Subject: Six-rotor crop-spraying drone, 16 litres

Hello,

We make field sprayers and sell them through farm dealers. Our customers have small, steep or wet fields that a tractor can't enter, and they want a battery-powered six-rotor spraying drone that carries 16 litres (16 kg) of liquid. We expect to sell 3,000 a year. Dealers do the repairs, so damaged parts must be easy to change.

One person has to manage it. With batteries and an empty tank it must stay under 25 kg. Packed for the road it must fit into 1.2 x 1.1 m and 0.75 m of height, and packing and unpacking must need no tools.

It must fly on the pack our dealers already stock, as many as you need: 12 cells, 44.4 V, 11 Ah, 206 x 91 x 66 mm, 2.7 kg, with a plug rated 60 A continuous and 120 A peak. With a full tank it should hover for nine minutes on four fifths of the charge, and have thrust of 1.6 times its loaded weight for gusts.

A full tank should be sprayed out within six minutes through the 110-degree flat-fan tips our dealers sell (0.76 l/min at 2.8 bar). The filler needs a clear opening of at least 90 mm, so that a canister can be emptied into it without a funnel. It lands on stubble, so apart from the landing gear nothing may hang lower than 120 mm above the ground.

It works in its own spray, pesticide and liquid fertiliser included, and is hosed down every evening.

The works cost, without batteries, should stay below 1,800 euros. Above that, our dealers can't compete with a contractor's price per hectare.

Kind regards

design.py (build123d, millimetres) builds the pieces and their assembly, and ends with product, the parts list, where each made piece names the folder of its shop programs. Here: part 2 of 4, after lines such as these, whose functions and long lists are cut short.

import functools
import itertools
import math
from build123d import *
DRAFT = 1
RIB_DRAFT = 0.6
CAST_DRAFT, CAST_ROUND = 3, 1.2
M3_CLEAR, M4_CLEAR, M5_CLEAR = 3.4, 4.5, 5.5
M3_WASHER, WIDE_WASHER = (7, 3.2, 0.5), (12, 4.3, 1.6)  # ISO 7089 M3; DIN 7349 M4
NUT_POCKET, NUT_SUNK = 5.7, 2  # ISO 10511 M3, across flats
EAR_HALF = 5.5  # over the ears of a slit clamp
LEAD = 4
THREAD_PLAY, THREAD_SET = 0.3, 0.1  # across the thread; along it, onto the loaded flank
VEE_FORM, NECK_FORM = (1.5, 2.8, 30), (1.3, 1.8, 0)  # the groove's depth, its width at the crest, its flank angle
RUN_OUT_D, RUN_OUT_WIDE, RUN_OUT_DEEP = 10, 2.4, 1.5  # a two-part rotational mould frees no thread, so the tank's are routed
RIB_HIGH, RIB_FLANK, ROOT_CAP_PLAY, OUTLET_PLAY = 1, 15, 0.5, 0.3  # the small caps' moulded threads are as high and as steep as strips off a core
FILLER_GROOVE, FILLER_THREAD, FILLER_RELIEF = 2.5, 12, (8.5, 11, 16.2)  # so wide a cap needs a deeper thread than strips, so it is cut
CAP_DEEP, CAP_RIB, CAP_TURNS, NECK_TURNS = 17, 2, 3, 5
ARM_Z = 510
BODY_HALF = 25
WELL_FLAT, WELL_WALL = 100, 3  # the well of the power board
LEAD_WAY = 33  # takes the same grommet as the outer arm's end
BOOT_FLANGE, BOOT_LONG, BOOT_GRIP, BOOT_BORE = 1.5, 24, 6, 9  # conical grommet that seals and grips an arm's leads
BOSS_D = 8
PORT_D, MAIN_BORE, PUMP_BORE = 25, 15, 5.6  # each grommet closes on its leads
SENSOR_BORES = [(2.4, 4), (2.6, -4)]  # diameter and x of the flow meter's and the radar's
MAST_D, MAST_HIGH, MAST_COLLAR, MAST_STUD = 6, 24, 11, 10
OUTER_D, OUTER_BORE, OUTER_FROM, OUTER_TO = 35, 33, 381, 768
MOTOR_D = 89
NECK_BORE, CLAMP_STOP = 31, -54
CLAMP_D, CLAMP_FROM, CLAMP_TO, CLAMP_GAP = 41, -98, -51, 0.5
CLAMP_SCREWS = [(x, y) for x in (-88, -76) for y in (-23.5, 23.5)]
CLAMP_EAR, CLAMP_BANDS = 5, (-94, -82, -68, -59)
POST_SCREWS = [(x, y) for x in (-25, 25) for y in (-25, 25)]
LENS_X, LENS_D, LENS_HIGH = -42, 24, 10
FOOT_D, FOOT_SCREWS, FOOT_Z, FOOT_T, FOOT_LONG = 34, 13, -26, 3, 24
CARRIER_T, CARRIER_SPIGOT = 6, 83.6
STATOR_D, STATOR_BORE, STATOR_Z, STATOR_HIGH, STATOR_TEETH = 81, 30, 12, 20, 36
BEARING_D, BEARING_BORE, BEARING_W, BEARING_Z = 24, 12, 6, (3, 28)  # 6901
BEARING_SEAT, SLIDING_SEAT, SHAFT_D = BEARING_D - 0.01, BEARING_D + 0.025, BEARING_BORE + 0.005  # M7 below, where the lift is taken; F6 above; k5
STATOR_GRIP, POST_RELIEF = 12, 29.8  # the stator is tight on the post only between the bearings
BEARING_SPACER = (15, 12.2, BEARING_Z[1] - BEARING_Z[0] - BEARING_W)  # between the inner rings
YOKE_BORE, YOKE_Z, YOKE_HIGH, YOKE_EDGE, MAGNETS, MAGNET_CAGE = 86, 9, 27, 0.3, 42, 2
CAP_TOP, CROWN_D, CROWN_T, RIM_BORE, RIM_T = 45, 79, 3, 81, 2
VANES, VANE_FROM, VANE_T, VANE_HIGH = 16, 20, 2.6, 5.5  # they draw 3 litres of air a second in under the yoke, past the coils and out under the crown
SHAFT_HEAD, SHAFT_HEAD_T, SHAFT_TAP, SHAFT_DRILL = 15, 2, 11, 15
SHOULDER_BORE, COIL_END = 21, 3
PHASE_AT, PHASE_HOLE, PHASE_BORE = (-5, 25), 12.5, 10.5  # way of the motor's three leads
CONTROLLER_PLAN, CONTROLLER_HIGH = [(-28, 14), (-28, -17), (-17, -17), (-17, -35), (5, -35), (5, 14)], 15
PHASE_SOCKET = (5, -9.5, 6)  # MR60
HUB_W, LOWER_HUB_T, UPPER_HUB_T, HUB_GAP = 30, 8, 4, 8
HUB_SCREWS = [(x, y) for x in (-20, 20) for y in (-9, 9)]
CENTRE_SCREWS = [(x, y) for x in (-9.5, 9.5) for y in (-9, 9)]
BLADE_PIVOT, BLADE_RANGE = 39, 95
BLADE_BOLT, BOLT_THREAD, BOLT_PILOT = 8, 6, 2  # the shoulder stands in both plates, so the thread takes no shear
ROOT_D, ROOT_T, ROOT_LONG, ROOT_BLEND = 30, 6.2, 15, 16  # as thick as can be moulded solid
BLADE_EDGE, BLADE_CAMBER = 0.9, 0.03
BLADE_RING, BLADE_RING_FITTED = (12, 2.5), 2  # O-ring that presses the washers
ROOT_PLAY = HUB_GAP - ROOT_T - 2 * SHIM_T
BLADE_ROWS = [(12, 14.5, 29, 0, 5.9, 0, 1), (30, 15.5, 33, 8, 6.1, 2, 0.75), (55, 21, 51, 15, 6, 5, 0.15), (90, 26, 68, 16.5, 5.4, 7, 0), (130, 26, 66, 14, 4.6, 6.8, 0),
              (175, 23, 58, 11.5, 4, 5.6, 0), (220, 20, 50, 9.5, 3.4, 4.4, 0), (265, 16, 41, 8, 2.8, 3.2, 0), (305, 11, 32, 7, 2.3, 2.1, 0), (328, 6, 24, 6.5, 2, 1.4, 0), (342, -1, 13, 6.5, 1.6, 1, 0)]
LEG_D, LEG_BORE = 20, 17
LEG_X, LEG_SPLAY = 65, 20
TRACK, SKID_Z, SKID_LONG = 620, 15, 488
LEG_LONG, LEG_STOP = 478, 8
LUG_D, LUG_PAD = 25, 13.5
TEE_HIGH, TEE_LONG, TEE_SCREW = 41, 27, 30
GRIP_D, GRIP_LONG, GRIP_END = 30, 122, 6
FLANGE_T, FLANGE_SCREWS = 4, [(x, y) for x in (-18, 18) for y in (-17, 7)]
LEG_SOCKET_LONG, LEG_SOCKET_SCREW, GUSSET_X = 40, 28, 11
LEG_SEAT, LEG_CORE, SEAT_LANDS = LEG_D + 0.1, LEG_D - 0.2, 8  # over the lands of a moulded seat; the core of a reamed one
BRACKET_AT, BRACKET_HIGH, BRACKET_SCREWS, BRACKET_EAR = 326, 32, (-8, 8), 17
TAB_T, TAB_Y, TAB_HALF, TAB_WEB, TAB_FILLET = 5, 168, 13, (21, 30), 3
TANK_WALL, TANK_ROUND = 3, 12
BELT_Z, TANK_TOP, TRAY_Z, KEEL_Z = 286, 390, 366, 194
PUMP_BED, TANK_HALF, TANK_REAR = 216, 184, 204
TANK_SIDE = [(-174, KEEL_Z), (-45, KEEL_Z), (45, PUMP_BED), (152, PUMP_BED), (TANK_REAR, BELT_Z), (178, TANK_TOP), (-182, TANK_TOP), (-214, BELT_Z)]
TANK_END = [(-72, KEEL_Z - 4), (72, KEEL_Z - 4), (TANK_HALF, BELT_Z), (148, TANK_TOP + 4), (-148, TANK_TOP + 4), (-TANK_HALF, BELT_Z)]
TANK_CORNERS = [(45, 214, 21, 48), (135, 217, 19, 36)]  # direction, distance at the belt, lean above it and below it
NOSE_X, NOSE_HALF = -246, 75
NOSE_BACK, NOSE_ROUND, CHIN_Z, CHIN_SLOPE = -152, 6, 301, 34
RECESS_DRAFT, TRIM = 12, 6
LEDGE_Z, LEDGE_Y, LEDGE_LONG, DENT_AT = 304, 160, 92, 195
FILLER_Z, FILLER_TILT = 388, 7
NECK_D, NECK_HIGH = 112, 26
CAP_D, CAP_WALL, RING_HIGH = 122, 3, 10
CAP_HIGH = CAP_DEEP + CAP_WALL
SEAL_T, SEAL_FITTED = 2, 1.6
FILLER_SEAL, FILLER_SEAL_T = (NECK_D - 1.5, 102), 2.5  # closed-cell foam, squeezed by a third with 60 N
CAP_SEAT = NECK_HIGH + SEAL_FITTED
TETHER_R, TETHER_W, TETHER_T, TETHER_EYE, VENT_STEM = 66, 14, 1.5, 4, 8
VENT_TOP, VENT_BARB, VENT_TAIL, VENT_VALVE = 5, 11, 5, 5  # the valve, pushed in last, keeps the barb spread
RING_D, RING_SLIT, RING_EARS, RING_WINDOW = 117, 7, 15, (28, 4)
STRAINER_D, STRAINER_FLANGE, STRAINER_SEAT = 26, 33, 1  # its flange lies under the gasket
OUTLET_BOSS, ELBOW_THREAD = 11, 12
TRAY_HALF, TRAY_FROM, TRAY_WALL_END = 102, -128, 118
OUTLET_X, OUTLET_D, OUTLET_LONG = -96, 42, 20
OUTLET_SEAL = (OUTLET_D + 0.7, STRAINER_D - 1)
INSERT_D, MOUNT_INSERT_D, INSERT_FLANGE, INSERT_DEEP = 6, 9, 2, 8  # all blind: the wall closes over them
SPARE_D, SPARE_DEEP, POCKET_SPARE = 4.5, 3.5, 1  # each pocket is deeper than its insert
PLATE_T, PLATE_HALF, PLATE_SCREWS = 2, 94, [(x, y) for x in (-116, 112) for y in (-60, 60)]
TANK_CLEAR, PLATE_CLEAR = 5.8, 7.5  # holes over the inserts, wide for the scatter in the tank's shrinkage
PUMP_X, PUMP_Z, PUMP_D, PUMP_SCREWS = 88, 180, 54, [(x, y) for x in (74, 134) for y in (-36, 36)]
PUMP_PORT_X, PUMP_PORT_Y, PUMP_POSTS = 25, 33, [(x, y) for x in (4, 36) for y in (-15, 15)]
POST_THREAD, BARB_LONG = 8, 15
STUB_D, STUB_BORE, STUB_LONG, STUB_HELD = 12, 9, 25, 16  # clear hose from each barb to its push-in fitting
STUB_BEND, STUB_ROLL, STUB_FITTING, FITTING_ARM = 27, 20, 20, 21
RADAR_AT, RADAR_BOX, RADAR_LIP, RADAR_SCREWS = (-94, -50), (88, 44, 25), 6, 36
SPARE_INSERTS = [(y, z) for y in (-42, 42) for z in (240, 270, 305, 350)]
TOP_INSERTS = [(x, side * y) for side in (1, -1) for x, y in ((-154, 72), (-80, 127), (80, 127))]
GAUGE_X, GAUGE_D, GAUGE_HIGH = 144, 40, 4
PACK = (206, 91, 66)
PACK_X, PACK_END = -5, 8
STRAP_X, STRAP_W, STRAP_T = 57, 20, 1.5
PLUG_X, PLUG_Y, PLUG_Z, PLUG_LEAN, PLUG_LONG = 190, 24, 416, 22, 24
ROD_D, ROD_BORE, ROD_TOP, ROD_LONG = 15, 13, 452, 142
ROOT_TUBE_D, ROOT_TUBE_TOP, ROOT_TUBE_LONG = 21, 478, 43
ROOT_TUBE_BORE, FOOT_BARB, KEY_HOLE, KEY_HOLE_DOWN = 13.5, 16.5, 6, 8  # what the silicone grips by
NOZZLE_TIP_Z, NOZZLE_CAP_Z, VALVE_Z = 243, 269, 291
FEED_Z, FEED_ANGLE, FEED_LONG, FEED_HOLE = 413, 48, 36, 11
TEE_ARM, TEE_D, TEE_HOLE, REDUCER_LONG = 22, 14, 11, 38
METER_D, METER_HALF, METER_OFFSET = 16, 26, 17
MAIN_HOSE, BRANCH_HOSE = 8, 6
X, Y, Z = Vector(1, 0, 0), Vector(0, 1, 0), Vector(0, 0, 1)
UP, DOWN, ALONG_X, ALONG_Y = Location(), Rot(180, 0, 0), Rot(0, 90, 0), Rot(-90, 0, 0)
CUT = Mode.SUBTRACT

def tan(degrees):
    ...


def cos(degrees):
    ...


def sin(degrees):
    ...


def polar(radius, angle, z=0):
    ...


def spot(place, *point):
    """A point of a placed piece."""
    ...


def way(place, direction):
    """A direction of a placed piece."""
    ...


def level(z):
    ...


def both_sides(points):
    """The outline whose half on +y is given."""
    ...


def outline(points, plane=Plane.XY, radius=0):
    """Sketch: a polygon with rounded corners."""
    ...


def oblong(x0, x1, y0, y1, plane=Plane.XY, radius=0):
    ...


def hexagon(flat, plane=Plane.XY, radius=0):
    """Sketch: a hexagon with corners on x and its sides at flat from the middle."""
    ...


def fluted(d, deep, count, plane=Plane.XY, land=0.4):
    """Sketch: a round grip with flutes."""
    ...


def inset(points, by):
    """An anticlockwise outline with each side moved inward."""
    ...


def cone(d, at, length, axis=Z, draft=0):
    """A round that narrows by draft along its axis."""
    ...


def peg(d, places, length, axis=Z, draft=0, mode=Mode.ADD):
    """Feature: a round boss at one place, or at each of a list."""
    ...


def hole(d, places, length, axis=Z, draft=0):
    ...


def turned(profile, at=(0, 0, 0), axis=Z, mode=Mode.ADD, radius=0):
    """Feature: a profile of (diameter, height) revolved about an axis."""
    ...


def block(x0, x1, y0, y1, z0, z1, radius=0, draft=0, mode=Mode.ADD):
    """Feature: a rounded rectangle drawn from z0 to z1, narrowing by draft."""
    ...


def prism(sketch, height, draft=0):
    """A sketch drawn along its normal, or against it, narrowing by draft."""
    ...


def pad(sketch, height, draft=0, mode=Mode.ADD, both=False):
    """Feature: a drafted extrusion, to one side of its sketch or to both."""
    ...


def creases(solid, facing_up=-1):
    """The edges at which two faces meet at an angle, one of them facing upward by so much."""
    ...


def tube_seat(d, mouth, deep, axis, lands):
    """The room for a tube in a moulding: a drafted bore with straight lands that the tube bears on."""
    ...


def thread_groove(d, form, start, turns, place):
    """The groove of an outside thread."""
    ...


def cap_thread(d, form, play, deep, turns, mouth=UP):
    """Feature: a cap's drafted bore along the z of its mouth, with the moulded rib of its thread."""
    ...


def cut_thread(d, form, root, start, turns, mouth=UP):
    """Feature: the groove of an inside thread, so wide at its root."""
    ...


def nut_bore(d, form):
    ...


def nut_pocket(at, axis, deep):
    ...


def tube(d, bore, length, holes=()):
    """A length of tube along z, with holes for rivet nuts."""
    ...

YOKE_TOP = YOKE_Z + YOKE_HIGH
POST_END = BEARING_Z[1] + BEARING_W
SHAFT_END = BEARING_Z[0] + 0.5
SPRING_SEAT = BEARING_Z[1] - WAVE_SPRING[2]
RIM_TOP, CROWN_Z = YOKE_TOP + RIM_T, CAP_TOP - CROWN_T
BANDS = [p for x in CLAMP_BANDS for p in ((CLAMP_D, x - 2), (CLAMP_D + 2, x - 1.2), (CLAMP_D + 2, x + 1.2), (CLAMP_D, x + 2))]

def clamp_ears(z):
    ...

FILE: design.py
def make_motor_clamp(machined=True):
    with BuildPart() as part:
        turned([(0, CLAMP_FROM - 1), (CLAMP_D, CLAMP_FROM - 1), *BANDS, (CLAMP_D, CLAMP_TO - 3), (CLAMP_D - 6, CLAMP_TO + 1), (0, CLAMP_TO + 1)], axis=X)
        block(CLAMP_FROM, CLAMP_TO, -CLAMP_D, CLAMP_D, CLAMP_GAP, CLAMP_D, draft=2, mode=Mode.INTERSECT)
        pad(clamp_ears(CLAMP_GAP), CLAMP_EAR, 2)
        block(CLAMP_STOP + 1, -38, -17.5, 17.5, CLAMP_GAP, 3, 1, CAST_DRAFT)
        hole(MOTOR_D + 0.6, (0, 0, 0), 4, draft=-CAST_DRAFT)
        add(cone(OUTER_D, (0, 0, 0), -CLAMP_FROM, -X) & prism(oblong(2 * CLAMP_FROM, CLAMP_STOP + 0.7, -CLAMP_D, CLAMP_D), CLAMP_D, 2), mode=CUT)
        if machined:
            hole(M3_CLEAR, [(x, y, 0) for x, y in CLAMP_SCREWS], CLAMP_EAR + 1)
    return part.part


def make_stator_post(stock=0):
    """Shuts the motor base, and carries stator and bearings. stock: what the casting has for the lathe to take off."""
    low, high = BEARING_Z[0] + BEARING_W, SPRING_SEAT
    lean = 2 * stock
    with BuildPart() as part:
        turned([(0, 1), (29, 1), (30, 3), (78, 3), (79, -1.5), (CARRIER_SPIGOT + 2 * stock, -1.5), (CARRIER_SPIGOT + 2.4 * stock, -stock), (MOTOR_D + 3 * stock, -stock),
                (MOTOR_D + 2 * stock, CARRIER_T), (34, CARRIER_T), (33, STATOR_Z + stock), (STATOR_BORE + 2 * stock + lean, STATOR_Z + stock),
                (STATOR_BORE + stock, POST_END + stock), (0, POST_END + stock)])
        fillet(part.edges().filter_by_position(Axis.Z, 2.9, 3.1).filter_by(GeomType.CIRCLE), CAST_ROUND)
        peg(9, [(x, y, 3) for x, y in POST_SCREWS], 3, -Z, 6)
        if stock:
            turned([(0, 0), (BEARING_D - 2 * stock, 0), (BEARING_D - 4 * stock, low - stock), (SHOULDER_BORE + 1, low - stock), (SHOULDER_BORE, high + stock),
                    (BEARING_D - 4 * stock, high + stock), (BEARING_D - 2 * stock, POST_END + 1), (0, POST_END + 1)], mode=CUT)
        else:
            turned([(0, 0), (BEARING_D + 3, 0), (BEARING_SEAT, 1.5), (BEARING_SEAT, low), (SHOULDER_BORE + 1, low), (SHOULDER_BORE, high),
                    (SLIDING_SEAT, high), (SLIDING_SEAT, POST_END - 0.5), (BEARING_D + 1, POST_END), (0, POST_END)], mode=CUT)
            turned([(STATOR_BORE + 2, STATOR_Z + STATOR_GRIP - 1), (POST_RELIEF, STATOR_Z + STATOR_GRIP + 0.1), (POST_RELIEF, POST_END), (STATOR_BORE + 2, POST_END)], mode=CUT)
            chamfer(part.edges().group_by(Axis.Z)[-1].sort_by(SortBy.RADIUS)[-1], 0.5)
            hole(3, [(x, y, 0) for x, y in POST_SCREWS], CARRIER_T)
            hole(PHASE_HOLE, (*PHASE_AT, 0), CARRIER_T)
    return part.part


def make_stator():
    """Laminated core on a spoked hub, with a coil on each tooth."""
    with BuildPart() as part:
        with BuildSketch():
            Circle(28)
            with PolarLocations(34, STATOR_TEETH):
                Rectangle(14, 2.6)
            with PolarLocations(STATOR_D / 2, STATOR_TEETH):
                Rectangle(2.4, 5.4)
            Circle(STATOR_D / 2, mode=Mode.INTERSECT)
            Circle((STATOR_BORE - 0.04) / 2, mode=CUT)
            with PolarLocations(21.5, 12):
                Circle(3.5, mode=CUT)
        extrude(amount=STATOR_HIGH)
        with BuildSketch(level(-COIL_END)):
            with PolarLocations(33.8, STATOR_TEETH):
                Rectangle(10, 4.6)
        extrude(amount=STATOR_HIGH + 2 * COIL_END)
    return part.part


def make_magnet_ring():
    with BuildPart() as part:
        turned([(STATOR_D + 0.8, -MAGNET_CAGE), (YOKE_BORE - 0.1, -MAGNET_CAGE), (YOKE_BORE - 0.1, STATOR_HIGH), (STATOR_D + 0.8, STATOR_HIGH)])
        with BuildSketch():
            with PolarLocations(YOKE_BORE / 2, MAGNETS):
                Rectangle(6, 1)
        extrude(amount=STATOR_HIGH, mode=CUT)
    return part.part


def make_rotor_yoke():
    with BuildPart() as part:
        turned([(YOKE_BORE, 0), (MOTOR_D, 0), (MOTOR_D, YOKE_HIGH), (YOKE_BORE, YOKE_HIGH)])
        ends = part.edges().group_by(Axis.Z)
        chamfer([*ends[-1], ends[0].sort_by(SortBy.RADIUS)[-1]], YOKE_EDGE)
    return part.part


def under_crown():
    """The room inside the rotor cap's rim, up to the crown's edge."""
    with BuildPart() as room:
        turned([(0, STATOR_Z), (RIM_BORE + 2, STATOR_Z), (RIM_BORE + 2, RIM_TOP - 1), (RIM_BORE, RIM_TOP), (CROWN_D, CROWN_Z), (CROWN_D - 4, CROWN_Z + 1), (0, CROWN_Z + 1)])
    return room.solid()


def make_rotor_cap(stock=0):
    """A closed crown that sheds the spray, joined to its rim by the vanes of a radial fan."""
    spigot, fit = STATOR_Z + STATOR_HIGH + 0.5, YOKE_BORE + 0.06
    vane = prism(oblong(VANE_FROM, YOKE_BORE / 2, -VANE_T / 2, VANE_T / 2, level(CROWN_Z), 1), -VANE_HIGH, 4) & under_crown()
    tip = prism(oblong(VANE_FROM, MOTOR_D, -VANE_T, VANE_T, level(RIM_TOP)), CAP_TOP - RIM_TOP, 4) & cone(MOTOR_D - 2, (0, 0, RIM_TOP), CAP_TOP - RIM_TOP - 1, draft=35)
    with BuildPart() as part:
        turned([(0, POST_END - stock), (15.4, POST_END - stock), (15.6, POST_END + 1), (20.4, POST_END + 1.5), (21.2, CROWN_Z - 1), (23, CROWN_Z),
                (CROWN_D, CROWN_Z), (CROWN_D - 0.4, CAP_TOP - 0.8), (CROWN_D - 2, CAP_TOP), (0, CAP_TOP)])
        add([each.rotate(Axis.Z, 360 * k / VANES) for each in (vane, tip - under_crown()) for k in range(VANES)])
        turned([(RIM_BORE, RIM_TOP), (RIM_BORE + 0.8, spigot), (fit + 2 * stock, spigot), (fit + 2.6 * stock, YOKE_TOP - stock), (MOTOR_D + 1.2 * stock, YOKE_TOP - stock), (MOTOR_D - 1.6, RIM_TOP)])
        peg(8, [(x, y, CROWN_Z) for x, y in HUB_SCREWS + CENTRE_SCREWS], 6, -Z, 4)
        if stock:
            hole(BEARING_BORE - 3 * stock, (0, 0, POST_END - stock), CAP_TOP, draft=CAST_DRAFT)
        else:
            hole(BEARING_BORE - 0.03, (0, 0, POST_END), CAP_TOP)
            hole(3, [(x, y, POST_END) for x, y in HUB_SCREWS + CENTRE_SCREWS], CAP_TOP)
    return part.part


def make_rotor_shaft():
    top = CAP_TOP + SHAFT_HEAD_T
    with BuildPart() as part:
        turned([(0, SHAFT_END), (SHAFT_D - 1, SHAFT_END), (SHAFT_D, SHAFT_END + 0.5), (SHAFT_D, CAP_TOP - 1.5), (BEARING_BORE - 0.6, CAP_TOP - 1.5),
                (BEARING_BORE - 0.6, CAP_TOP), (SHAFT_HEAD, CAP_TOP), (SHAFT_HEAD, top), (0, top)])
        turned([(0, 0), (5, 0), (5, SHAFT_TAP), (4.2, SHAFT_TAP), (4.2, SHAFT_DRILL), (0, SHAFT_DRILL + 2.1 * tan(31))], (0, 0, SHAFT_END), mode=CUT)
    return part.part


def make_bearing_spacer():
    """Lets the shaft screw clamp both inner rings without loading the balls."""
    return tube(*BEARING_SPACER)


def make_speed_controller():
    """Potted unit; its tongue holds the lamp over the lens."""
    with BuildPart() as part:
        pad(outline(CONTROLLER_PLAN, radius=3), CONTROLLER_HIGH)
        with Locations(PHASE_SOCKET):
            Box(16, 19, 8, mode=CUT)
        block(LENS_X - 5, 0, -5, 5, 0, 1.6, 2)
        peg(8, (LENS_X, 0, 0), 4, -Z)
    return part.part


def make_lens():
    with BuildPart() as part:
        peg(LENS_D, (0, 0, 0), LENS_HIGH, draft=8)
        fillet(part.edges().sort_by(Axis.Z)[-1], 4)
        offset(amount=-2, openings=part.faces().sort_by(Axis.Z)[0])
    return part.part


# Propellers

def hub_plate(bolt, thick):
    with BuildPart() as part:
        with BuildSketch():
            SlotOverall(2 * BLADE_PIVOT + ROOT_D, HUB_W)
        extrude(amount=thick)
        hole(SHAFT_HEAD + 0.2, (0, 0, 0), thick)
        hole(M3_CLEAR, [(x, y, 0) for x, y in HUB_SCREWS], thick)
        hole(bolt, [(x, 0, 0) for x in (-BLADE_PIVOT, BLADE_PIVOT)], thick)
    return part.part


def make_lower_hub():
    with BuildPart() as part:
        add(hub_plate(BOLT_THREAD, LOWER_HUB_T))
        hole(M3_CLEAR, [(x, y, 0) for x, y in CENTRE_SCREWS], LOWER_HUB_T)
        hole(BLADE_BOLT, [(x, 0, LOWER_HUB_T) for x in (-BLADE_PIVOT, BLADE_PIVOT)], BOLT_PILOT, -Z)
    return part.part


def make_upper_hub():
    return hub_plate(BLADE_BOLT, UPPER_HUB_T)


def blade_point(row, along, side):
    """A point of a blade's section: along the chord from 0 to 1, on its back (1), its face (-1) or between them."""
    x, lead, chord, pitch, thick, z, full = row
    foil, oval = (thick - BLADE_EDGE / 3) * 1.3 * (1 - along), (thick - BLADE_EDGE / 2) * math.sqrt((1 - along) * (1 + (2 * along - 1) ** 2))
    half = (foil + (oval - foil) * full) * math.sqrt(along) + BLADE_EDGE / 2 * along
    u, v = chord * along, side * half + 4 * BLADE_CAMBER * (1 - full) * chord * along * (1 - along)
    return Vector(x, lead - u * cos(pitch) - v * sin(pitch), z - u * sin(pitch) + v * cos(pitch))


def blade_section(row):
    spots = [(sin(7 * k) / sin(70)) ** 2 for k in range(11)]
    points = [*[blade_point(row, s, 1) for s in spots[:0:-1]], *[blade_point(row, s, -1) for s in spots]]
    return Face(Wire([Edge.make_spline(points, parameters=list(range(len(points)))), Edge.make_line(points[-1], points[0])]))


def root_section(x, wide=1, thick=1):
    """Sketch: the root's section, or a part of its width and thickness where it runs out into the neck."""
    half, high = wide * ROOT_D / 2, thick * ROOT_T / 2
    top = half - high * tan(2)
    return outline(both_sides([(half, 0), (top, high), (-top, high), (-half, 0)]), Plane.YZ.offset(x))


def make_blade_ccw():
    with BuildPart() as part:
        for up in (Z, -Z):
            peg(ROOT_D, (0, 0, 0), ROOT_T / 2, up, 2)
        loft([root_section(0), root_section(ROOT_LONG), root_section(ROOT_LONG + ROOT_BLEND, 0.7, 0.3)], ruled=True)
        loft([blade_section(row) for row in BLADE_ROWS])
        hole(BLADE_BOLT + 0.2, (0, 0, -ROOT_T), 2 * ROOT_T)
        floor = ROOT_T / 2 + ROOT_PLAY - BLADE_RING_FITTED
        turned([(11.5, ROOT_T / 2), (12, floor), (17.5, floor), (18, ROOT_T / 2)], mode=CUT)  # the O-ring's groove
    return part.part


def make_blade_cw():
    with BuildPart() as part:
        add(make_blade_ccw())
        mirror(about=Plane.XZ, mode=Mode.REPLACE)
    return part.part


def make_blade_bolt():
    grip, long, shoulder = UPPER_HUB_T + HUB_GAP + BOLT_PILOT, UPPER_HUB_T + HUB_GAP + LOWER_HUB_T - 0.5, BLADE_BOLT - 0.03
    with BuildPart() as part:
        turned([(0, 2), (12, 2), (13, 1.5), (13, 0), (shoulder, 0), (shoulder, -grip), (BOLT_THREAD, -grip), (BOLT_THREAD, -long), (0, -long)])
        pad(hexagon(2, level(2)), -3, mode=CUT)
    return part.part


# Landing gear: z runs up the leg, x along the skid, y outward

LEG_SPAN = (ARM_Z - BODY_HALF - SKID_Z) / cos(LEG_SPLAY)
LEG_FROM = LEG_SPAN - LEG_STOP - LEG_LONG
LEG_HOLES = [(TEE_SCREW - LEG_FROM, 90), *[(LEG_LONG + LEG_STOP - LEG_SOCKET_SCREW, a) for a in (90, 270)]]
SKID_HOLES = [(SKID_LONG / 2 + x, 90) for x in (-LEG_X, LEG_X)]
UPRIGHT = Rot(-LEG_SPLAY, 0, 0)
TAB = Pos(0, 0, -BRACKET_AT) * UPRIGHT * Pos(0, TAB_Y - TRACK / 2, BELT_Z - INSERT_FLANGE - SKID_Z)


def make_leg():
    return tube(LEG_D, LEG_BORE, LEG_LONG, LEG_HOLES)


def make_skid():
    return tube(LEG_D, LEG_BORE, SKID_LONG, SKID_HOLES)


def make_skid_sleeve():
    rings = [p for z in range(24, 100, 14) for p in ((GRIP_D, z - 2), (GRIP_D - 2, z), (GRIP_D, z + 2))]
    with BuildPart() as part:
        turned([(0, 2), (16, 2), (18, 0), (GRIP_D - 6, 0), (GRIP_D - 2, 2), (GRIP_D, 8), *rings, (GRIP_D, GRIP_LONG - 20), (GRIP_D - 3, GRIP_LONG - 10), (GRIP_D - 1, GRIP_LONG - 4),
                (GRIP_D - 3, GRIP_LONG), (LEG_D - 2, GRIP_LONG), (LEG_D - 2, GRIP_END), (0, GRIP_END)])
    return part.part


def make_skid_tee():
    """Each screw draws its tube against the seat, by a rivet nut."""
    with BuildPart() as part:
        for side in (X, -X):
            peg(LUG_D + 1, (0, 0, 0), TEE_LONG / 2, side, DRAFT)
        turned([(0, 0), (LUG_D, 0), (LUG_D, TEE_HIGH - 1.5), (LUG_D - 1.4, TEE_HIGH), (0, TEE_HIGH)])
        peg(BOSS_D + 3, [(0, LUG_PAD - 3, z) for z in (0, TEE_SCREW)], 3, Y, 35)
        add([*skid_bore(), tee_socket(), *tee_pins()], mode=CUT)
    return part.part


def skid_bore():
    return [cone(LEG_SEAT, (0, 0, 0), TEE_LONG / 2, side, -DRAFT) for side in (X, -X)]


def tee_socket():
    """The leg's seat, and the drain below it."""
    return tube_seat(LEG_SEAT, (0, 0, TEE_HIGH), TEE_HIGH - LEG_FROM, -Z, SEAT_LANDS) + cone(LEG_BORE + 1, (0, 0, LEG_FROM), LEG_FROM, -Z, DRAFT)


def tee_pins():
    return [cone(M3_CLEAR, (0, LUG_PAD, z), 5, -Y) for z in (0, TEE_SCREW)]


def make_leg_socket(machined=True):
    with BuildPart() as flange:
        block(-24, 24, -23, 16, 12, -14, 5, DRAFT)
        split(bisect_by=Plane(UPRIGHT).offset(-FLANGE_T))
    with BuildPart() as gussets:
        for x in (-GUSSET_X, GUSSET_X):
            block(x - 1.5, x + 1.5, -22, -3, 8, -LEG_SOCKET_SCREW, draft=RIB_DRAFT)
        split(bisect_by=Plane((0, -20, 2), z_dir=(0, cos(30), sin(30))))
    with BuildPart() as part:
        add([flange.part, gussets.part])
        peg(LUG_D + 2, (0, 0, 8), LEG_SOCKET_LONG + 8, -Z, RIB_DRAFT)
        edge = LUG_PAD + (8 + LEG_SOCKET_SCREW) * tan(RIB_DRAFT)
        block(-4, 4, -edge, edge, 8, -LEG_SOCKET_LONG, 1, RIB_DRAFT)
        split(bisect_by=Plane(UPRIGHT), keep=Keep.BOTTOM)
        add(socket_core(), mode=CUT)
        hole(LEG_BORE + 1, (0, 0, -LEG_STOP), 2 * LEG_STOP, draft=DRAFT)
        if machined:
            hole(M3_CLEAR, [spot(UPRIGHT, x, y, 0) for x, y in FLANGE_SCREWS], FLANGE_T, way(UPRIGHT, -Z))
            hole(M3_CLEAR, (0, -LUG_D, -LEG_SOCKET_SCREW), 2 * LUG_D, Y)
    return part.part


def socket_core():
    return tube_seat(LEG_SEAT, (0, 0, -LEG_SOCKET_LONG), LEG_SOCKET_LONG - LEG_STOP, Z, SEAT_LANDS)


def bracket_core():
    """The core of the leg's seat, and the slit of its clamp."""
    slit = prism(oblong(-1.9, 1.9, -BRACKET_EAR - 7.5, 0, level(BRACKET_HIGH / 2)), -BRACKET_HIGH - 5, RIB_DRAFT)
    return cone(LEG_CORE, (0, 0, BRACKET_HIGH / 2), BRACKET_HIGH, -Z, RIB_DRAFT) + slit


def make_tank_bracket(machined=True):
    half, edge = BRACKET_HIGH / 2, -BRACKET_EAR - 5.5
    heel = TRACK / 2 - TAB_Y - (BELT_Z - INSERT_FLANGE - SKID_Z) * tan(LEG_SPLAY) - (LEG_D + 0.2) / 2 / cos(LEG_SPLAY) - 0.1  # under load it bears on the leg
    tab = [spot(TAB, 0, y, z) for y, z in ((-10, 0), (-10, -TAB_T), (heel + TAB_T * tan(LEG_SPLAY), -TAB_T), (heel, 0))]
    inner, outer = TAB_WEB
    foot = [spot(TAB, 0, y, z) for y, z in ((inner, -0.1), (inner - 2 * TAB_FILLET, -0.1), (inner - 2 * TAB_FILLET, -2), (outer, -2))]
    with BuildSketch(Plane.YZ) as web:
        add(outline([(-9, half - 1), (edge, half - 1), *[(p.Y, p.Z) for p in foot], (-12, 1 - half), (-9, 1 - half)]))
        fillet(web.vertices().sort_by_distance((foot[0].Y, foot[0].Z))[0], TAB_FILLET)
    with BuildPart() as part:
        peg(LUG_D + 1, (0, 0, -half), BRACKET_HIGH)
        pad(web.sketch, EAR_HALF, DRAFT, both=True)
        pad(outline([(p.Y, p.Z) for p in tab], Plane.YZ, 1), TAB_HALF, RIB_DRAFT, both=True)
        add(bracket_core(), mode=CUT)
        for side in (1, -1):
            pad(outline([(edge + 2, -23), (-15, -23), (-15, -33.5), (edge + 2, -31.5)], Plane.YZ.offset(side * EAR_HALF)), side * (1.2 - EAR_HALF), DRAFT, CUT)
        for z in BRACKET_SCREWS:
            hole(M3_CLEAR, (-EAR_HALF, -BRACKET_EAR, z), 2 * EAR_HALF, X)
            nut_pocket((-EAR_HALF, -BRACKET_EAR, z), X, NUT_SUNK)
        if machined:
            hole(LEG_D, (0, 0, -half), BRACKET_HIGH)
            hole(M5_CLEAR, spot(TAB, 0, 0, 1), TAB_T + 2, way(TAB, -Z))
    return part.part


# Tank

FILLER = Pos(NOSE_X, 0, FILLER_Z) * Rot(0, -FILLER_TILT, 0)
FILLER_AXIS = way(FILLER, Z)
CAP = FILLER * Pos(0, 0, CAP_SEAT)
OUTLET = Pos(OUTLET_X, 0, KEEL_Z - OUTLET_LONG - SEAL_FITTED)
FILLER_MOUTH, OUTLET_MOUTH = Pos(0, 0, -CAP_DEEP), Pos(0, 0, CAP_DEEP) * DOWN
FILLER_BORE, RELIEF_D = nut_bore(NECK_D, NECK_FORM), NECK_D + 0.8
FILLER_INSIDE = [(NECK_D + 1, 0), (FILLER_BORE, 1.5), *zip((FILLER_BORE, RELIEF_D, RELIEF_D), FILLER_RELIEF), (FILLER_BORE, FILLER_RELIEF[-1]), (FILLER_BORE, CAP_DEEP)]
NECK_THREAD = CAP_RIB - LEAD - THREAD_SET
PUMP_PLATE_Z = PUMP_BED - INSERT_FLANGE - PLATE_T
MOUNT_INSERTS = [Pos(x, y, BELT_Z) * DOWN for y in (TAB_Y, -TAB_Y) for x in (-LEG_X, LEG_X)]
TANK_INSERTS = [
    *[Pos(x, y, PUMP_BED) * DOWN for x, y in PUMP_SCREWS],
    *[Pos(*RADAR_AT, KEEL_Z) * Pos(x, 0, 0) * DOWN for x in (-RADAR_SCREWS, RADAR_SCREWS)],
    *[Pos(x, y, TRAY_Z) for x, y in [*PLATE_SCREWS, (GAUGE_X, 0)]],
]
NOSE_SIDE = [*[(NOSE_X + x, CHIN_Z - x * tan(CHIN_SLOPE)) for x in (-85, 110)], *[(NOSE_X + x, FILLER_Z + x * tan(FILLER_TILT)) for x in (110, -85)]]


def recess(x0, x1, y0, y1, floor, deep, by, turn=0):
    """The tool for a drafted, rounded recess in the tank's top or underside."""
    up, grow = math.copysign(1, deep), by + (abs(deep) + by) * tan(RECESS_DRAFT)
    with BuildPart() as part:
        block(x0 - grow, x1 + grow, y0 - grow, y1 + grow, floor + deep, floor - up * by, 10 + grow, RECESS_DRAFT)
        fillet(part.edges().group_by(Axis.Z)[0 if up > 0 else -1], 4 + by)
    return part.solid().rotate(Axis.Z, turn)


def insert_pocket(by, d=INSERT_D, deep=INSERT_DEEP):
    """The blind pocket of an insert; with by, the wall that closes over it."""
    with BuildPart() as part:
        peg(d + 2 * by, (0, 0, 0), deep + POCKET_SPARE + by, -Z)
        if by:
            fillet(part.edges().sort_by(Axis.Z)[0], by)
            peg(d + 4 * by + 2, (0, 0, 0), by + 1.5, -Z, 45)
    return part.solid()

@functools.cache
def tank_form(by=0):
    """The tank as it leaves the mould, necks shut; with by, the room inside it."""
    with BuildPart() as hull:
        extrude(outline(inset(TANK_SIDE, by), Plane.XZ), TRACK, both=True)
        extrude(outline(inset(TANK_END, by), Plane.YZ), TRACK, both=True, mode=Mode.INTERSECT)
        for angle, reach, above, below in TANK_CORNERS:
            view = [(-TRACK, BELT_Z - 120), (reach - 120 * tan(below), BELT_Z - 120), (reach, BELT_Z), (reach - 120 * tan(above), BELT_Z + 120), (-TRACK, BELT_Z + 120)]
            for a in (angle, -angle):
                extrude(outline(inset(view, by), Plane((0, 0, 0), polar(1, a), polar(1, a - 90))), TRACK, both=True, mode=Mode.INTERSECT)
        fillet(hull.edges(), TANK_ROUND - by)
    with BuildPart() as nose:
        with BuildSketch(level(KEEL_Z), mode=Mode.PRIVATE) as plan:
            with Locations((NOSE_X, 0)):
                Circle(NOSE_HALF - by)
                Rectangle(NOSE_BACK - NOSE_X - by, 2 * (NOSE_HALF - by), align=(Align.MIN, Align.CENTER))
            fillet(plan.vertices().group_by(Axis.X)[-1], 55 - by)
        pad(plan.sketch, TANK_TOP - KEEL_Z + 20, 3)
        extrude(outline(inset(NOSE_SIDE, by), Plane.XZ), TRACK, both=True, mode=Mode.INTERSECT)
        fillet(nose.faces().filter_by(lambda f: abs(f.normal_at().Z) > 0.5).edges(), NOSE_ROUND - by)
    with BuildPart() as form:
        add([hull.solid(), nose.solid()])
        fillet(creases(form.solid()), 4 + by)
        tools = [recess(TRAY_FROM, TRACK / 2, -TRAY_HALF, TRAY_HALF, TRAY_Z, 40, by), recess(TRAY_WALL_END, TRACK / 2 - 20, -TANK_HALF, TANK_HALF, TRAY_Z, 40, by)]
        for turn in (0, 180):
            tools.append(recess(-LEDGE_LONG, LEDGE_LONG, LEDGE_Y, TRACK / 2, LEDGE_Z, TANK_TOP - LEDGE_Z + 5, by, turn))
            tools += [recess(x - 17, x + 17, TAB_Y - 16, TRACK / 2, BELT_Z, -60, by, turn) for x in (-LEG_X, LEG_X)]
        add(tools, mode=CUT)
        fillet(creases(form.solid()), NOSE_ROUND - by)
        add([recess(DENT_AT, TRACK / 2, -18, 18, LEDGE_Z, TRAY_Z - LEDGE_Z + 5, by, turn) for turn in (45, -45)], mode=CUT)
        for d, at, axis, long in ((NECK_D, FILLER.position, FILLER_AXIS, NECK_HIGH), (OUTLET_D, (OUTLET_X, 0, KEEL_Z), -Z, OUTLET_LONG)):
            foot = [(d + 1 - by, -by - 0.5), (d - 2 * by, -by / 2)] if by else [(d, -0.5)]
            turned([(0, -by - 0.5), *foot, (d - 2 * by, long + TRIM - by), (0, long + TRIM - by)], at, axis)
        pockets = ((TANK_INSERTS, insert_pocket(by)), (MOUNT_INSERTS, insert_pocket(by, MOUNT_INSERT_D)), (SPARE_PLACES, insert_pocket(by, SPARE_D, SPARE_DEEP)))
        add([place * pocket for places, pocket in pockets for place in places], mode=CUT)
    return form.part


def rear_face(y, z):
    """The place on the tank's rear wall at y and z; its z points out."""
    (x0, z0), (x1, z1) = TANK_SIDE[3:5] if z < BELT_Z else TANK_SIDE[4:6]
    return Plane((x0 + (x1 - x0) * (z - z0) / (z1 - z0), y, z), z_dir=(z1 - z0, 0, x0 - x1)).location


SPARE_PLACES = [*[rear_face(y, z) for y, z in SPARE_INSERTS], *[Pos(x, y, TANK_TOP) for x, y in TOP_INSERTS]]


def make_tank():
    with BuildPart() as part:
        add(tank_form())
        add([
            tank_form(TANK_WALL).solid(),
            cone(NECK_D + 2, spot(FILLER, 0, 0, NECK_HIGH), 2 * TRIM, FILLER_AXIS),
            cone(OUTLET_D + 2, (OUTLET_X, 0, KEEL_Z - OUTLET_LONG), 2 * TRIM, -Z),
        ], mode=CUT)
        for d, mouth in ((NECK_D, CAP * FILLER_MOUTH), (OUTLET_D, OUTLET * OUTLET_MOUTH)):
            add(thread_groove(d, NECK_FORM, NECK_THREAD, NECK_TURNS, mouth), mode=CUT)
            hole(RUN_OUT_D, spot(mouth, (d + RUN_OUT_D) / 2 - RUN_OUT_DEEP, 0, NECK_THREAD - RUN_OUT_WIDE / 2), RUN_OUT_WIDE, way(mouth, Z))
    return part.part


def make_filler_cap(machined=True):
    """z runs from the face that bears on the gasket."""
    with BuildPart() as part:
        pad(fluted(CAP_D, 2, 14, level(-CAP_DEEP), 0.3), CAP_HIGH, 2)
        turned([(CAP_D + 2, -2), (CAP_D + 2, CAP_WALL), (CAP_D - 10, CAP_WALL)], mode=CUT)
        if machined:
            turned([(0, 0), *FILLER_INSIDE, (0, CAP_DEEP)], FILLER_MOUTH.position, mode=CUT)
            cut_thread(NECK_D, NECK_FORM, FILLER_GROOVE, -LEAD, FILLER_THREAD // LEAD + 1, FILLER_MOUTH)
        else:
            hole(FILLER_BORE - 0.4, FILLER_MOUTH.position, CAP_DEEP, draft=RIB_DRAFT)
        with BuildSketch(level(CAP_WALL)) as fields:
            Circle(46)
            Circle(21, mode=CUT)
            with PolarLocations(34, 3, start_angle=60):
                Rectangle(34, 12, mode=CUT)
            fillet(fields.vertices(), 3)
        extrude(amount=-0.8, mode=CUT)
        hole(VENT_STEM, (0, 0, 0), CAP_WALL)
    return part.part


def make_vent():
    """Anchors the tether on the cap, and holds the breather valve."""
    tail = -CAP_WALL - VENT_TAIL
    with BuildPart() as part:
        turned([(VENT_VALVE - 0.2, VENT_TOP - 1), (VENT_VALVE + 3, VENT_TOP - 1), (VENT_VALVE + 3, VENT_TOP), (26, VENT_TOP), (28, VENT_TOP - 1), (28, TETHER_T),
                (VENT_STEM + 0.1, TETHER_T), (VENT_STEM, -CAP_WALL), (VENT_BARB, -CAP_WALL), (VENT_BARB, -CAP_WALL - 1), (VENT_STEM - 1, tail), (VENT_VALVE - 0.5, tail)])
    return part.part


def make_vent_valve():
    """Lets air in and no liquid out. Its duckbill is left undrawn"""
    with BuildPart() as part:
        turned([(2.3, 0), (VENT_VALVE + 3, 0), (VENT_VALVE + 3, -1), (VENT_VALVE, -1), (VENT_VALVE, -12), (VENT_VALVE - 1, -13), (2.3, -13)])
    return part.part


def ring_window(side):
    with BuildSketch(Plane((0, side * (NECK_D / 2 - 4), RING_HIGH / 2 + 0.5), X, side * Y)) as slot:
        SlotOverall(*RING_WINDOW)
    return prism(slot.sketch, CAP_D / 2)


def make_neck_ring(drilled=True):
    """A split band under the cap. Its screw draws it onto the filler neck, and anchors the tether."""
    with BuildPart() as part:
        peg(RING_D, (0, 0, 0), RING_HIGH, draft=RIB_DRAFT)
        hole(NECK_D, (0, 0, 0), RING_HIGH, draft=-RIB_DRAFT)
        block(-TETHER_R - 4, -NECK_D / 2 - 0.5, -RING_EARS / 2, RING_EARS / 2, 0, RING_HIGH, 1, RIB_DRAFT)
        block(-CAP_D, 0, -RING_SLIT / 2, RING_SLIT / 2, RING_HIGH, 0, draft=DRAFT, mode=CUT)
        add([ring_window(side) for side in (1, -1)], mode=CUT)
        if drilled:
            hole(M3_CLEAR, (-TETHER_R, -RING_EARS, RING_HIGH / 2), 2 * RING_EARS, Y)
    return part.part


def make_tether():
    """z runs from the neck ring's underside."""
    eye, top, t = RING_HIGH / 2, CAP_SEAT + CAP_WALL, TETHER_T / 2
    with BuildPart() as part:
        with BuildSketch(Plane.XZ):
            with BuildLine():
                FilletPolyline((-TETHER_R, eye), (-TETHER_R - 9, eye), (-TETHER_R - 10, top + 4), (-TETHER_R + 8, top + 15), (-22, top + t), (10, top + t), radius=5)
            trace(line_width=TETHER_T)
        extrude(amount=TETHER_W / 2, both=True)
        peg(6.4, (-TETHER_R, -TETHER_W / 2, eye), TETHER_W, Y)
        for side in (1, -1):
            hole(18, (-TETHER_R, side * TETHER_EYE / 2, eye), TETHER_W, side * Y)
        hole(3, (-TETHER_R, -TETHER_W / 2, eye), TETHER_W, Y)
        hole(VENT_STEM + 0.4, (0, 0, top), TETHER_T)
    return part.part


def make_filler_gasket():
    return tube(*FILLER_SEAL, FILLER_SEAL_T)


def make_outlet_gasket():
    return tube(*OUTLET_SEAL, SEAL_T)


def make_outlet_cap(machined=True):
    """z runs up from the face that bears on the gasket."""
    with BuildPart() as part:
        pad(fluted(OUTLET_D + 8, 1, 16, level(CAP_DEEP)), -CAP_HIGH, DRAFT)
        peg(STRAINER_FLANGE + 3, (0, 0, 0), CAP_WALL + STRAINER_SEAT, -Z, DRAFT)
        peg(20, (0, 0, 0), OUTLET_BOSS, -Z, DRAFT)
        cap_thread(OUTLET_D, NECK_FORM, OUTLET_PLAY, CAP_DEEP, CAP_TURNS, OUTLET_MOUTH)
        hole(STRAINER_FLANGE + 0.3, (0, 0, 0), STRAINER_SEAT, -Z)
        hole(ELBOW_THREAD if machined else ELBOW_THREAD - 2.5, (0, 0, 0), OUTLET_BOSS, -Z, 0 if machined else DRAFT)
    return part.part


def make_strainer():
    with BuildPart() as part:
        turned([(STRAINER_FLANGE, 0), (STRAINER_FLANGE, STRAINER_SEAT), (STRAINER_D, STRAINER_SEAT), (STRAINER_D, 24), (0, 24), (0, 23), (STRAINER_D - 3, 23), (STRAINER_D - 3, 0)])
        with BuildSketch(level(5)):
            with PolarLocations(STRAINER_D / 2, 12):
                Rectangle(6, 3)
        extrude(amount=16, mode=CUT)
    return part.part


def make_battery_plate():
    with BuildPart() as part:
        with BuildSketch():
            add(outline(both_sides([(-124, PLATE_HALF), (122, PLATE_HALF), (122, 30), (166, 24)]), radius=8))
            for side in (1, -1):
                with Locations(*[(x, side * 40) for x in range(-84, 85, 21)]):
                    SlotOverall(56, 7, rotation=side * 60, mode=CUT)
                with Locations(*[(PACK_X + x, side * 86) for x in (-STRAP_X, 0, STRAP_X)]):
                    SlotOverall(32, 4, mode=CUT)
            with Locations(*[(PACK_X + x, 0) for x in (-STRAP_X, 0, STRAP_X)]):
                SlotOverall(32, 4, mode=CUT)
            with Locations(*PLATE_SCREWS, (GAUGE_X, 0)):
                Circle(PLATE_CLEAR / 2, mode=CUT)
        extrude(amount=PLATE_T)
    return part.part


def make_pump_plate():
    """Hangs the pump from the tank by four ears; x from the pump's origin."""
    ears = [(x - PUMP_X, y) for x, y in PUMP_SCREWS]
    (x0, y0), (x1, y1) = ears[0], ears[-1]
    with BuildPart() as part:
        with BuildSketch():
            add(outline(both_sides([(x0 - 8, y1 + 7), (x0 + 8, y1 + 7), (x0 + 16, y1 - 10), (x1 - 16, y1 - 10), (x1 - 8, y1 + 7), (x1 + 8, y1 + 7)]), radius=6))
            with Locations(*ears):
                Circle(TANK_CLEAR / 2, mode=CUT)
            with Locations(*PUMP_POSTS):
                Circle(M3_CLEAR / 2, mode=CUT)
        extrude(amount=PLATE_T)
    return part.part


def make_gauge_blank():
    """Covers the place of the optional level gauge, and holds down the battery plate's tongue."""
    with BuildPart() as part:
        turned([(M4_CLEAR, 0), (WIDE_WASHER[0], 0), (WIDE_WASHER[0] + 0.4, 2), (GAUGE_D - 5, 2), (GAUGE_D - 4, 0), (GAUGE_D, 0), (GAUGE_D - 0.4, GAUGE_HIGH - 1), (GAUGE_D - 2.4, GAUGE_HIGH), (M4_CLEAR, GAUGE_HIGH)])
    return part.part


# Nozzle rods

def foot_core():
    return [cone(ROD_D - 4, (0, 0, 0), FOOT_LONG, Z, DRAFT), *[cone(M3_CLEAR, (0, y, 0), FOOT_T) for y in (-FOOT_SCREWS, FOOT_SCREWS)]]


def make_rod_foot():
    """A barbed spigot on a flange; z runs down from the motor base."""
    with BuildPart() as part:
        peg(FOOT_D, (0, 0, 0), 2 * FOOT_T)
        for side in (1, -1):
            split(bisect_by=Plane((0, side * FOOT_SCREWS, FOOT_T), z_dir=(0, side * tan(RIB_DRAFT), 1)), keep=Keep.BOTTOM)
        turned([(0, 0), (ROD_D + 2 * FOOT_T + 2, 0), (ROD_D, FOOT_T + 1), (ROD_D, FOOT_LONG - 7), (FOOT_BARB, FOOT_LONG - 7), (ROD_D - 1.5, FOOT_LONG), (0, FOOT_LONG)])
        add(foot_core(), mode=CUT)
    return part.part


def make_rod_root():
    return tube(ROOT_TUBE_D, ROOT_TUBE_BORE, ROOT_TUBE_LONG)


FEED_HOLE_Z = FEED_Z + (ROD_D + ROD_BORE) / 4 / tan(FEED_ANGLE) - (ROD_TOP - ROD_LONG)


def make_nozzle_rod():
    with BuildPart() as part:
        add(tube(ROD_D, ROD_BORE, ROD_LONG))
        hole(FEED_HOLE, (0, 0, FEED_HOLE_Z), ROD_D, -X)
        hole(KEY_HOLE, (-ROD_D, 0, ROD_LONG - KEY_HOLE_DOWN), 2 * ROD_D, X)
    return part.part


# Bought spray gear

def make_nozzle():
    """Body with its anti-drip valve; z from the end of the rod."""
    cap, valve = NOZZLE_CAP_Z - ROD_TOP + ROD_LONG, VALVE_Z - ROD_TOP + ROD_LONG
    with BuildPart() as part:
        turned([(0, cap - 10), (16, cap - 10), (16, cap), (20, cap), (20, cap + 4), (17, cap + 5), (17, -7), (21, -6), (21, -2), (18, -1), (18, 7), (20, 8), (20, 12), (18, 15), (0, 15)])
        turned([(0, -12), (16, -12), (23, -7), (25, 9), (0, 9)], (0, 0, valve), Y)
        pad(fluted(29, 1.5, 8, Plane((0, 8, valve), z_dir=Y)), 11)
        peg(16, (0, 19, valve), 5, Y, 15)
        turned([(0, cap - 10), (4, cap - 10), (4, -6), (BRANCH_HOSE, -6), (BRANCH_HOSE, 0), (ROD_D - 0.08, 0), (ROD_D - 0.08, 15), (0, 15)], mode=CUT)
    return part.part


def make_nozzle_cap():
    """Quarter-turn cap, which keys its flat fan square to the body's valve; z from its top."""
    tip = NOZZLE_TIP_Z - NOZZLE_CAP_Z
    with BuildPart() as part:
        turned([(0, 0), (25, 0), (28, -3), (28, -18), (24, -21), (11, -21), (9, tip), (0, tip)])
        for plane in (Plane.XZ, Plane.YZ):
            pad(oblong(-18, 18, -19, -4, plane, 3), 2.5, both=True)
        turned([(0, 0), (16, 0), (16, -10), (4, -10), (1.5, tip), (0, tip)], mode=CUT)
        extrude(outline([(-1, tip), (1, tip), (0, tip + 2.5)], Plane.YZ), 8, both=True, mode=CUT)
    return part.part


def make_feed_tube():
    """Clear hose that enters the rod's side and runs down to the nozzle; origin where it turns."""
    foot = ROD_TOP - ROD_LONG - 6 - FEED_Z
    with BuildPart() as part:
        with BuildLine(Plane.XZ):
            FilletPolyline((0, foot), (0, 0), (-(FEED_LONG + 12) * sin(FEED_ANGLE), (FEED_LONG + 12) * cos(FEED_ANGLE)), radius=18)
        with BuildSketch(level(foot)):
            Circle(BRANCH_HOSE / 2)
            Circle(2, mode=CUT)
        sweep()
    return part.part


def port(at, axis, long, d=TEE_D):
    """Feature: one branch of a push-in fitting, with its release collar."""
    turned([(0, 0), (d - 3, 0), (d - 3, long - 16), (d, long - 15), (d, long - 4), (d - 4, long - 4), (d - 4, long - 2), (d, long - 2), (d, long), (0, long)], at, axis)


def make_coupler():
    with BuildPart() as part:
        for axis in (Z, -Z):
            port((0, 0, REDUCER_LONG / 2), axis, REDUCER_LONG / 2, 12)
        hole(4, (0, 0, 0), REDUCER_LONG)
        hole(BRANCH_HOSE, (0, 0, 0), 12)
    return part.part


def make_hose_tee(hoses, eyes=True):
    """hoses: the sizes that its ports on +x, -x and +y take."""
    with BuildPart() as part:
        Box(12, 12, 12)
        for axis in (X, -X, Y):
            port((0, 0, 0), axis, TEE_ARM)
        if eyes:
            peg(9, [(x, TEE_HOLE, -TEE_D / 2) for x in (-TEE_HOLE, TEE_HOLE)], TEE_D)
            hole(3.2, [(x, TEE_HOLE, -TEE_D / 2) for x in (-TEE_HOLE, TEE_HOLE)], TEE_D)
        for axis, d in zip((X, -X, Y), hoses):
            hole(d - 2.5, (0, 0, 0), TEE_ARM, axis)
        Box(6, 6, 6, mode=CUT)
    return part.part


def make_elbow(drop, long):
    """Screw-in elbow: its thread points up from z = 0, its branch along x."""
    with BuildPart() as part:
        peg(ELBOW_THREAD, (0, 0, 0), 8)
        pad(hexagon(8.5), -6)
        peg(TEE_D, (0, 0, 0), drop + 7, -Z)
        fillet(part.edges().sort_by(Axis.Z)[0], 1)
        port((0, 0, -drop), X, long)
        hole(6, (0, 0, 8), drop + 11, -Z)
        hole(5, (0, 0, -drop), long, X)
    return part.part


def make_pump():
    """Brushless diaphragm pump: motor forward; aft the head with its four tie screws, two barbs and the pressure switch; four stand-offs on top."""
    top, ties = PUMP_PLATE_Z - PUMP_Z, [spot(Rot(a, 0, 0), 0, 0, PUMP_D / 2 - 3) for a in range(45, 360, 90)]
    seams = [p for x in (13, 36) for p in ((PUMP_D - 2, x - 0.5), (PUMP_D - 3.2, x), (PUMP_D - 2, x + 0.5))]
    barbs = [p for y in range(PUMP_PORT_Y + 7, PUMP_PORT_Y + BARB_LONG, 4) for p in ((STUB_BORE + 0.06, y), (STUB_BORE - 1, y + 4))]
    with BuildPart() as part:
        turned([(0, -44), (PUMP_D, -44), (PUMP_D, -6), (0, -6)], axis=X)
        fillet(part.edges().sort_by(Axis.X)[0], 7)
        turned([(0, -6), (PUMP_D + 2, -6), (PUMP_D + 4, -5), (PUMP_D + 4, -1), (PUMP_D - 2, 1), *seams, (PUMP_D - 2, 40), (PUMP_D - 6, 44), (PUMP_D - 14, 46),
                (26, 46), (24, 54), (18, 58), (0, 58)], axis=X)
        peg(10, ties, 42, X)
        peg(5.5, [at + X * 42 for at in ties], 3, X, 10)
        peg(8, [(x, y, top) for x, y in PUMP_POSTS], top - 15, -Z)
        for side in (Y, -Y):
            turned([(0, 0), (18, 0), (18, PUMP_PORT_Y - 3), (14, PUMP_PORT_Y), (STUB_BORE + 0.06, PUMP_PORT_Y), *barbs, (0, PUMP_PORT_Y + BARB_LONG)], (PUMP_PORT_X, 0, 0), side)
        hole(3, [(x, y, top) for x, y in PUMP_POSTS], POST_THREAD, -Z)
        hole(6, (PUMP_PORT_X, -PUMP_PORT_Y - BARB_LONG, 0), 2 * (PUMP_PORT_Y + BARB_LONG), Y)
        turned([(0, -41), (6.02, -41), (6.02, -37.02), (46, -37.02), (46, -7.98), (6.02, -7.98), (6.02, 1), (22, 1), (22, 11), (0, 11)], axis=X, mode=CUT)
    return part.part


def make_pump_rotor():
    with BuildPart() as part:
        turned([(0, -40.5), (6, -40.5), (6, -37), (44, -37), (44, -8), (6, -8), (6, 3), (0, 3)], axis=X)
        peg(16, (2, 0, 1.5), 8, X)
    return part.part


def make_pressure_stub():
    """z runs from the root of the barb; it bends toward x."""
    tail = STUB_LONG + STUB_HELD
    with BuildPart() as part:
        with BuildLine(Plane.XZ):
            FilletPolyline((0, 0), (0, STUB_LONG), (tail * sin(STUB_BEND), STUB_LONG + tail * cos(STUB_BEND)), radius=3 * STUB_D)
        with BuildSketch():
            Circle(STUB_D / 2)
            Circle(STUB_BORE / 2, mode=CUT)
        sweep()
    return part.part


def make_hose_clip():
    """One-ear clamp, as pinched."""
    with BuildPart() as part:
        peg(STUB_D + 1.2, (0, 0, 0), 6)
        block(-2.5, 2.5, 0, STUB_D / 2 + 3.2, 0, 6, 1)
        block(-1.9, 1.9, STUB_D / 2 + 0.8, STUB_D / 2 + 2.6, 0, 6, 0.4, mode=CUT)
        hole(STUB_D - 0.06, (0, 0, 0), 6)
    return part.part


def make_stub_fitting(branch):
    """Push-in reducer, straight or elbowed: the stub comes in from -z, and the main hose leaves along branch."""
    with BuildPart() as part:
        peg(STUB_FITTING - 3, (0, 0, 0), 7, draft=10)
        port((0, 0, 0), -Z, FITTING_ARM, STUB_FITTING)
        port((0, 0, 0), branch, TEE_ARM)
        turned([(0, 3), (6, 3), (6, STUB_HELD - FITTING_ARM), (STUB_D - 0.06, STUB_HELD - FITTING_ARM), (STUB_D - 0.06, -FITTING_ARM), (0, -FITTING_ARM)], mode=CUT)
        hole(5, (0, 0, 0), TEE_ARM, branch)
    return part.part


def make_flow_meter():
    with BuildPart() as part:
        for axis in (Z, -Z):
            turned([(0, 0), (METER_D, 0), (METER_D, METER_HALF - 3), (12, METER_HALF - 3), (12, METER_HALF), (0, METER_HALF)], axis=axis)
        turned([(0, -14), (26, -14), (30, -11), (30, -6), (27, -6), (27, -3), (31, -3), (31, 4), (27, 4), (27, 7), (30, 7), (30, 12), (26, 14), (0, 14)], (-METER_OFFSET, 0, 0))
        hole(5, (0, 0, -METER_HALF), 2 * METER_HALF)
    return part.part


def make_tie(d0, d1):
    """A cable tie round two touching rounds, the second toward -x."""
    with BuildPart() as part:
        with BuildSketch():
            for grow, mode in ((1, Mode.ADD), (0, CUT)):
                r0, r1, apart = d0 / 2 + grow, d1 / 2 + grow, (d0 + d1) / 2
                lean = 90 + math.degrees(math.asin((r0 - r1) / apart))
                Circle(r0, mode=mode)
                with Locations((-apart, 0)):
                    Circle(r1, mode=mode)
                add(outline(both_sides([tuple(polar(r0, lean))[:2], tuple(polar(r1, lean) - X * apart)[:2]])), mode=mode)
            with Locations((d0 / 2 + 2.5, 0)):
                Rectangle(4, 5)
        extrude(amount=1.8, both=True)
    return part.part


# Bought electrics

def make_battery():
    """The cells, which the end caps hold off the plate."""
    long, wide, high = PACK
    with BuildPart() as part:
        extrude(oblong(-wide / 2, wide / 2, 1.5, high, Plane.YZ, 5), long / 2 - PACK_END, both=True)
    return part.part


def make_battery_cap():
    long, wide, high = PACK
    with BuildPart() as part:
        extrude(oblong(-wide / 2, wide / 2, 0, high, Plane.YZ, 5), PACK_END)
        fillet(part.edges().group_by(Axis.X)[-1], 3)
    return part.part


def make_battery_strap():
    half, top = PACK[1] + 0.5, PLATE_T + PACK[2]
    loop = [(-PLATE_HALF - 0.6, 0), (PLATE_HALF + 0.6, 0), (half, top), (-half, top)]
    with BuildPart() as part:
        extrude(outline(inset(loop, -STRAP_T), Plane.YZ, 1.5 + STRAP_T), STRAP_W / 2, both=True)
        pad(oblong(-13, 13, top - 26, top - 10, Plane.XZ.offset(half + 1), 3), 5)
        pad(oblong(-9, 9, top - 20, top - 16, Plane.XZ.offset(half + 4), 1), 3, mode=CUT)
        extrude(outline(loop, Plane.YZ, 1.5), STRAP_W, both=True, mode=CUT)
    return part.part


def make_main_plug():
    """XT120, male: z from its mouth to its wires."""
    with BuildPart() as part:
        block(-5, 5, -10.5, 10.5, 0, PLUG_LONG, 2.5)
        block(-4, 4, -9.5, 9.5, 0, 10, 2, mode=CUT)
    return part.part


def make_battery_plug():
    """XT120, female."""
    with BuildPart() as part:
        block(-5, 5, -10.5, 10.5, 0, 4 - PLUG_LONG, 2.5)
        block(-4.02, 4.02, -9.5, 9.5, 0, 10, 2)
    return part.part


def make_module(size, sockets):
    """A cased unit with JST GH sockets at (x, y, pins) in its sides."""
    long, wide, high = size
    with BuildPart() as part:
        block(-long / 2, long / 2, -wide / 2, wide / 2, 0, high, 3)
        chamfer(part.edges().group_by(Axis.Z)[-1], 1)
        for x, y, pins in sockets.values():
            with Locations((x, y, high / 2)):
                mouth = 1.25 * pins + 1.6
                Box(*((6.4, mouth) if abs(x) == long / 2 else (mouth, 6.4)), 4.6, mode=CUT)
    return part.part


def make_satellite_antenna():
    with BuildPart() as part:
        turned([(MAST_D, 0), (10, 0), (16, 7), (56, 9), (66, 13), (66, 19), (62, 21), (0, 22), (0, MAST_STUD), (MAST_D, MAST_STUD)])
    return part.part


def make_whip_antenna():
    """x points out of the body's wall."""
    with BuildPart() as part:
        turned([(0, -6), (6.4, -6), (6.4, 0), (10, 0), (10, 4), (7, 4), (7, 14), (0, 14)], axis=X)
        turned([(0, -12), (6, -12), (6, 6), (3.4, 10), (2.6, 58), (0, 58)], (10, 0, 0))
    return part.part


def make_status_lamp():
    with BuildPart() as part:
        pad(outline([(-15, 10), (15, 10), (10, -10), (-10, -10)], radius=3), 4, 15)
        peg(10, (0, 0, 0), 5, -Z)
    return part.part


def make_radar():
    """A flat case under a lid that stands out in front; it looks down through the sunk field."""
    long, wide, high = RADAR_BOX
    with BuildPart() as part:
        block(-long / 2, long / 2, -wide / 2, wide / 2, 0, -high, 3)
        chamfer(part.edges().group_by(Axis.Z)[0], 1)
        block(-long / 2 - RADAR_LIP, long / 2 + 0.5, -wide / 2 - 0.5, wide / 2 + 0.5, 0, -PLATE_T, 3)
        block(-26, 26, -17, 17, -high, 0.6 - high, 3, mode=CUT)
        hole(TANK_CLEAR, [(x, 0, 0) for x in (-RADAR_SCREWS, RADAR_SCREWS)], PLATE_T, -Z)
        hole(WIDE_WASHER[0] + 1.5, [(x, 0, -PLATE_T) for x in (-RADAR_SCREWS, RADAR_SCREWS)], high, -Z)
    return part.part


def make_grommet(hole_d, bore, panel):
    with BuildPart() as part:
        turned([(bore, -1.5), (hole_d + 4, -1.5), (hole_d + 4, 0), (hole_d, 0), (hole_d, panel), (hole_d + 4, panel), (hole_d + 4, panel + 1.5), (bore, panel + 1.5)])
    return part.part


def make_sensor_grommet():
    with BuildPart() as part:
        add(make_grommet(PORT_D, 0, WELL_WALL))
        for d, x in SENSOR_BORES:
            hole(d, (x, 0, -WELL_WALL), 3 * WELL_WALL)
    return part.part


def make_arm_grommet():
    """z runs from under its flange into the hole."""
    skirt, neck = LEAD_WAY + 0.3, BOOT_LONG - BOOT_GRIP
    with BuildPart() as part:
        turned([(skirt - 4, -BOOT_FLANGE), (OUTER_D, -BOOT_FLANGE), (OUTER_D, 0), (skirt, 0), (skirt, 8), (BOOT_BORE + 5, neck + 1), (BOOT_BORE + 5, BOOT_LONG),
                (BOOT_BORE, BOOT_LONG), (BOOT_BORE, neck), (skirt - 4, 7)])
    return part.part


# Standard parts

def make_o_ring(bore, cord):
    with BuildPart() as part:
        Torus((bore + cord) / 2, cord / 2)
    return part.part
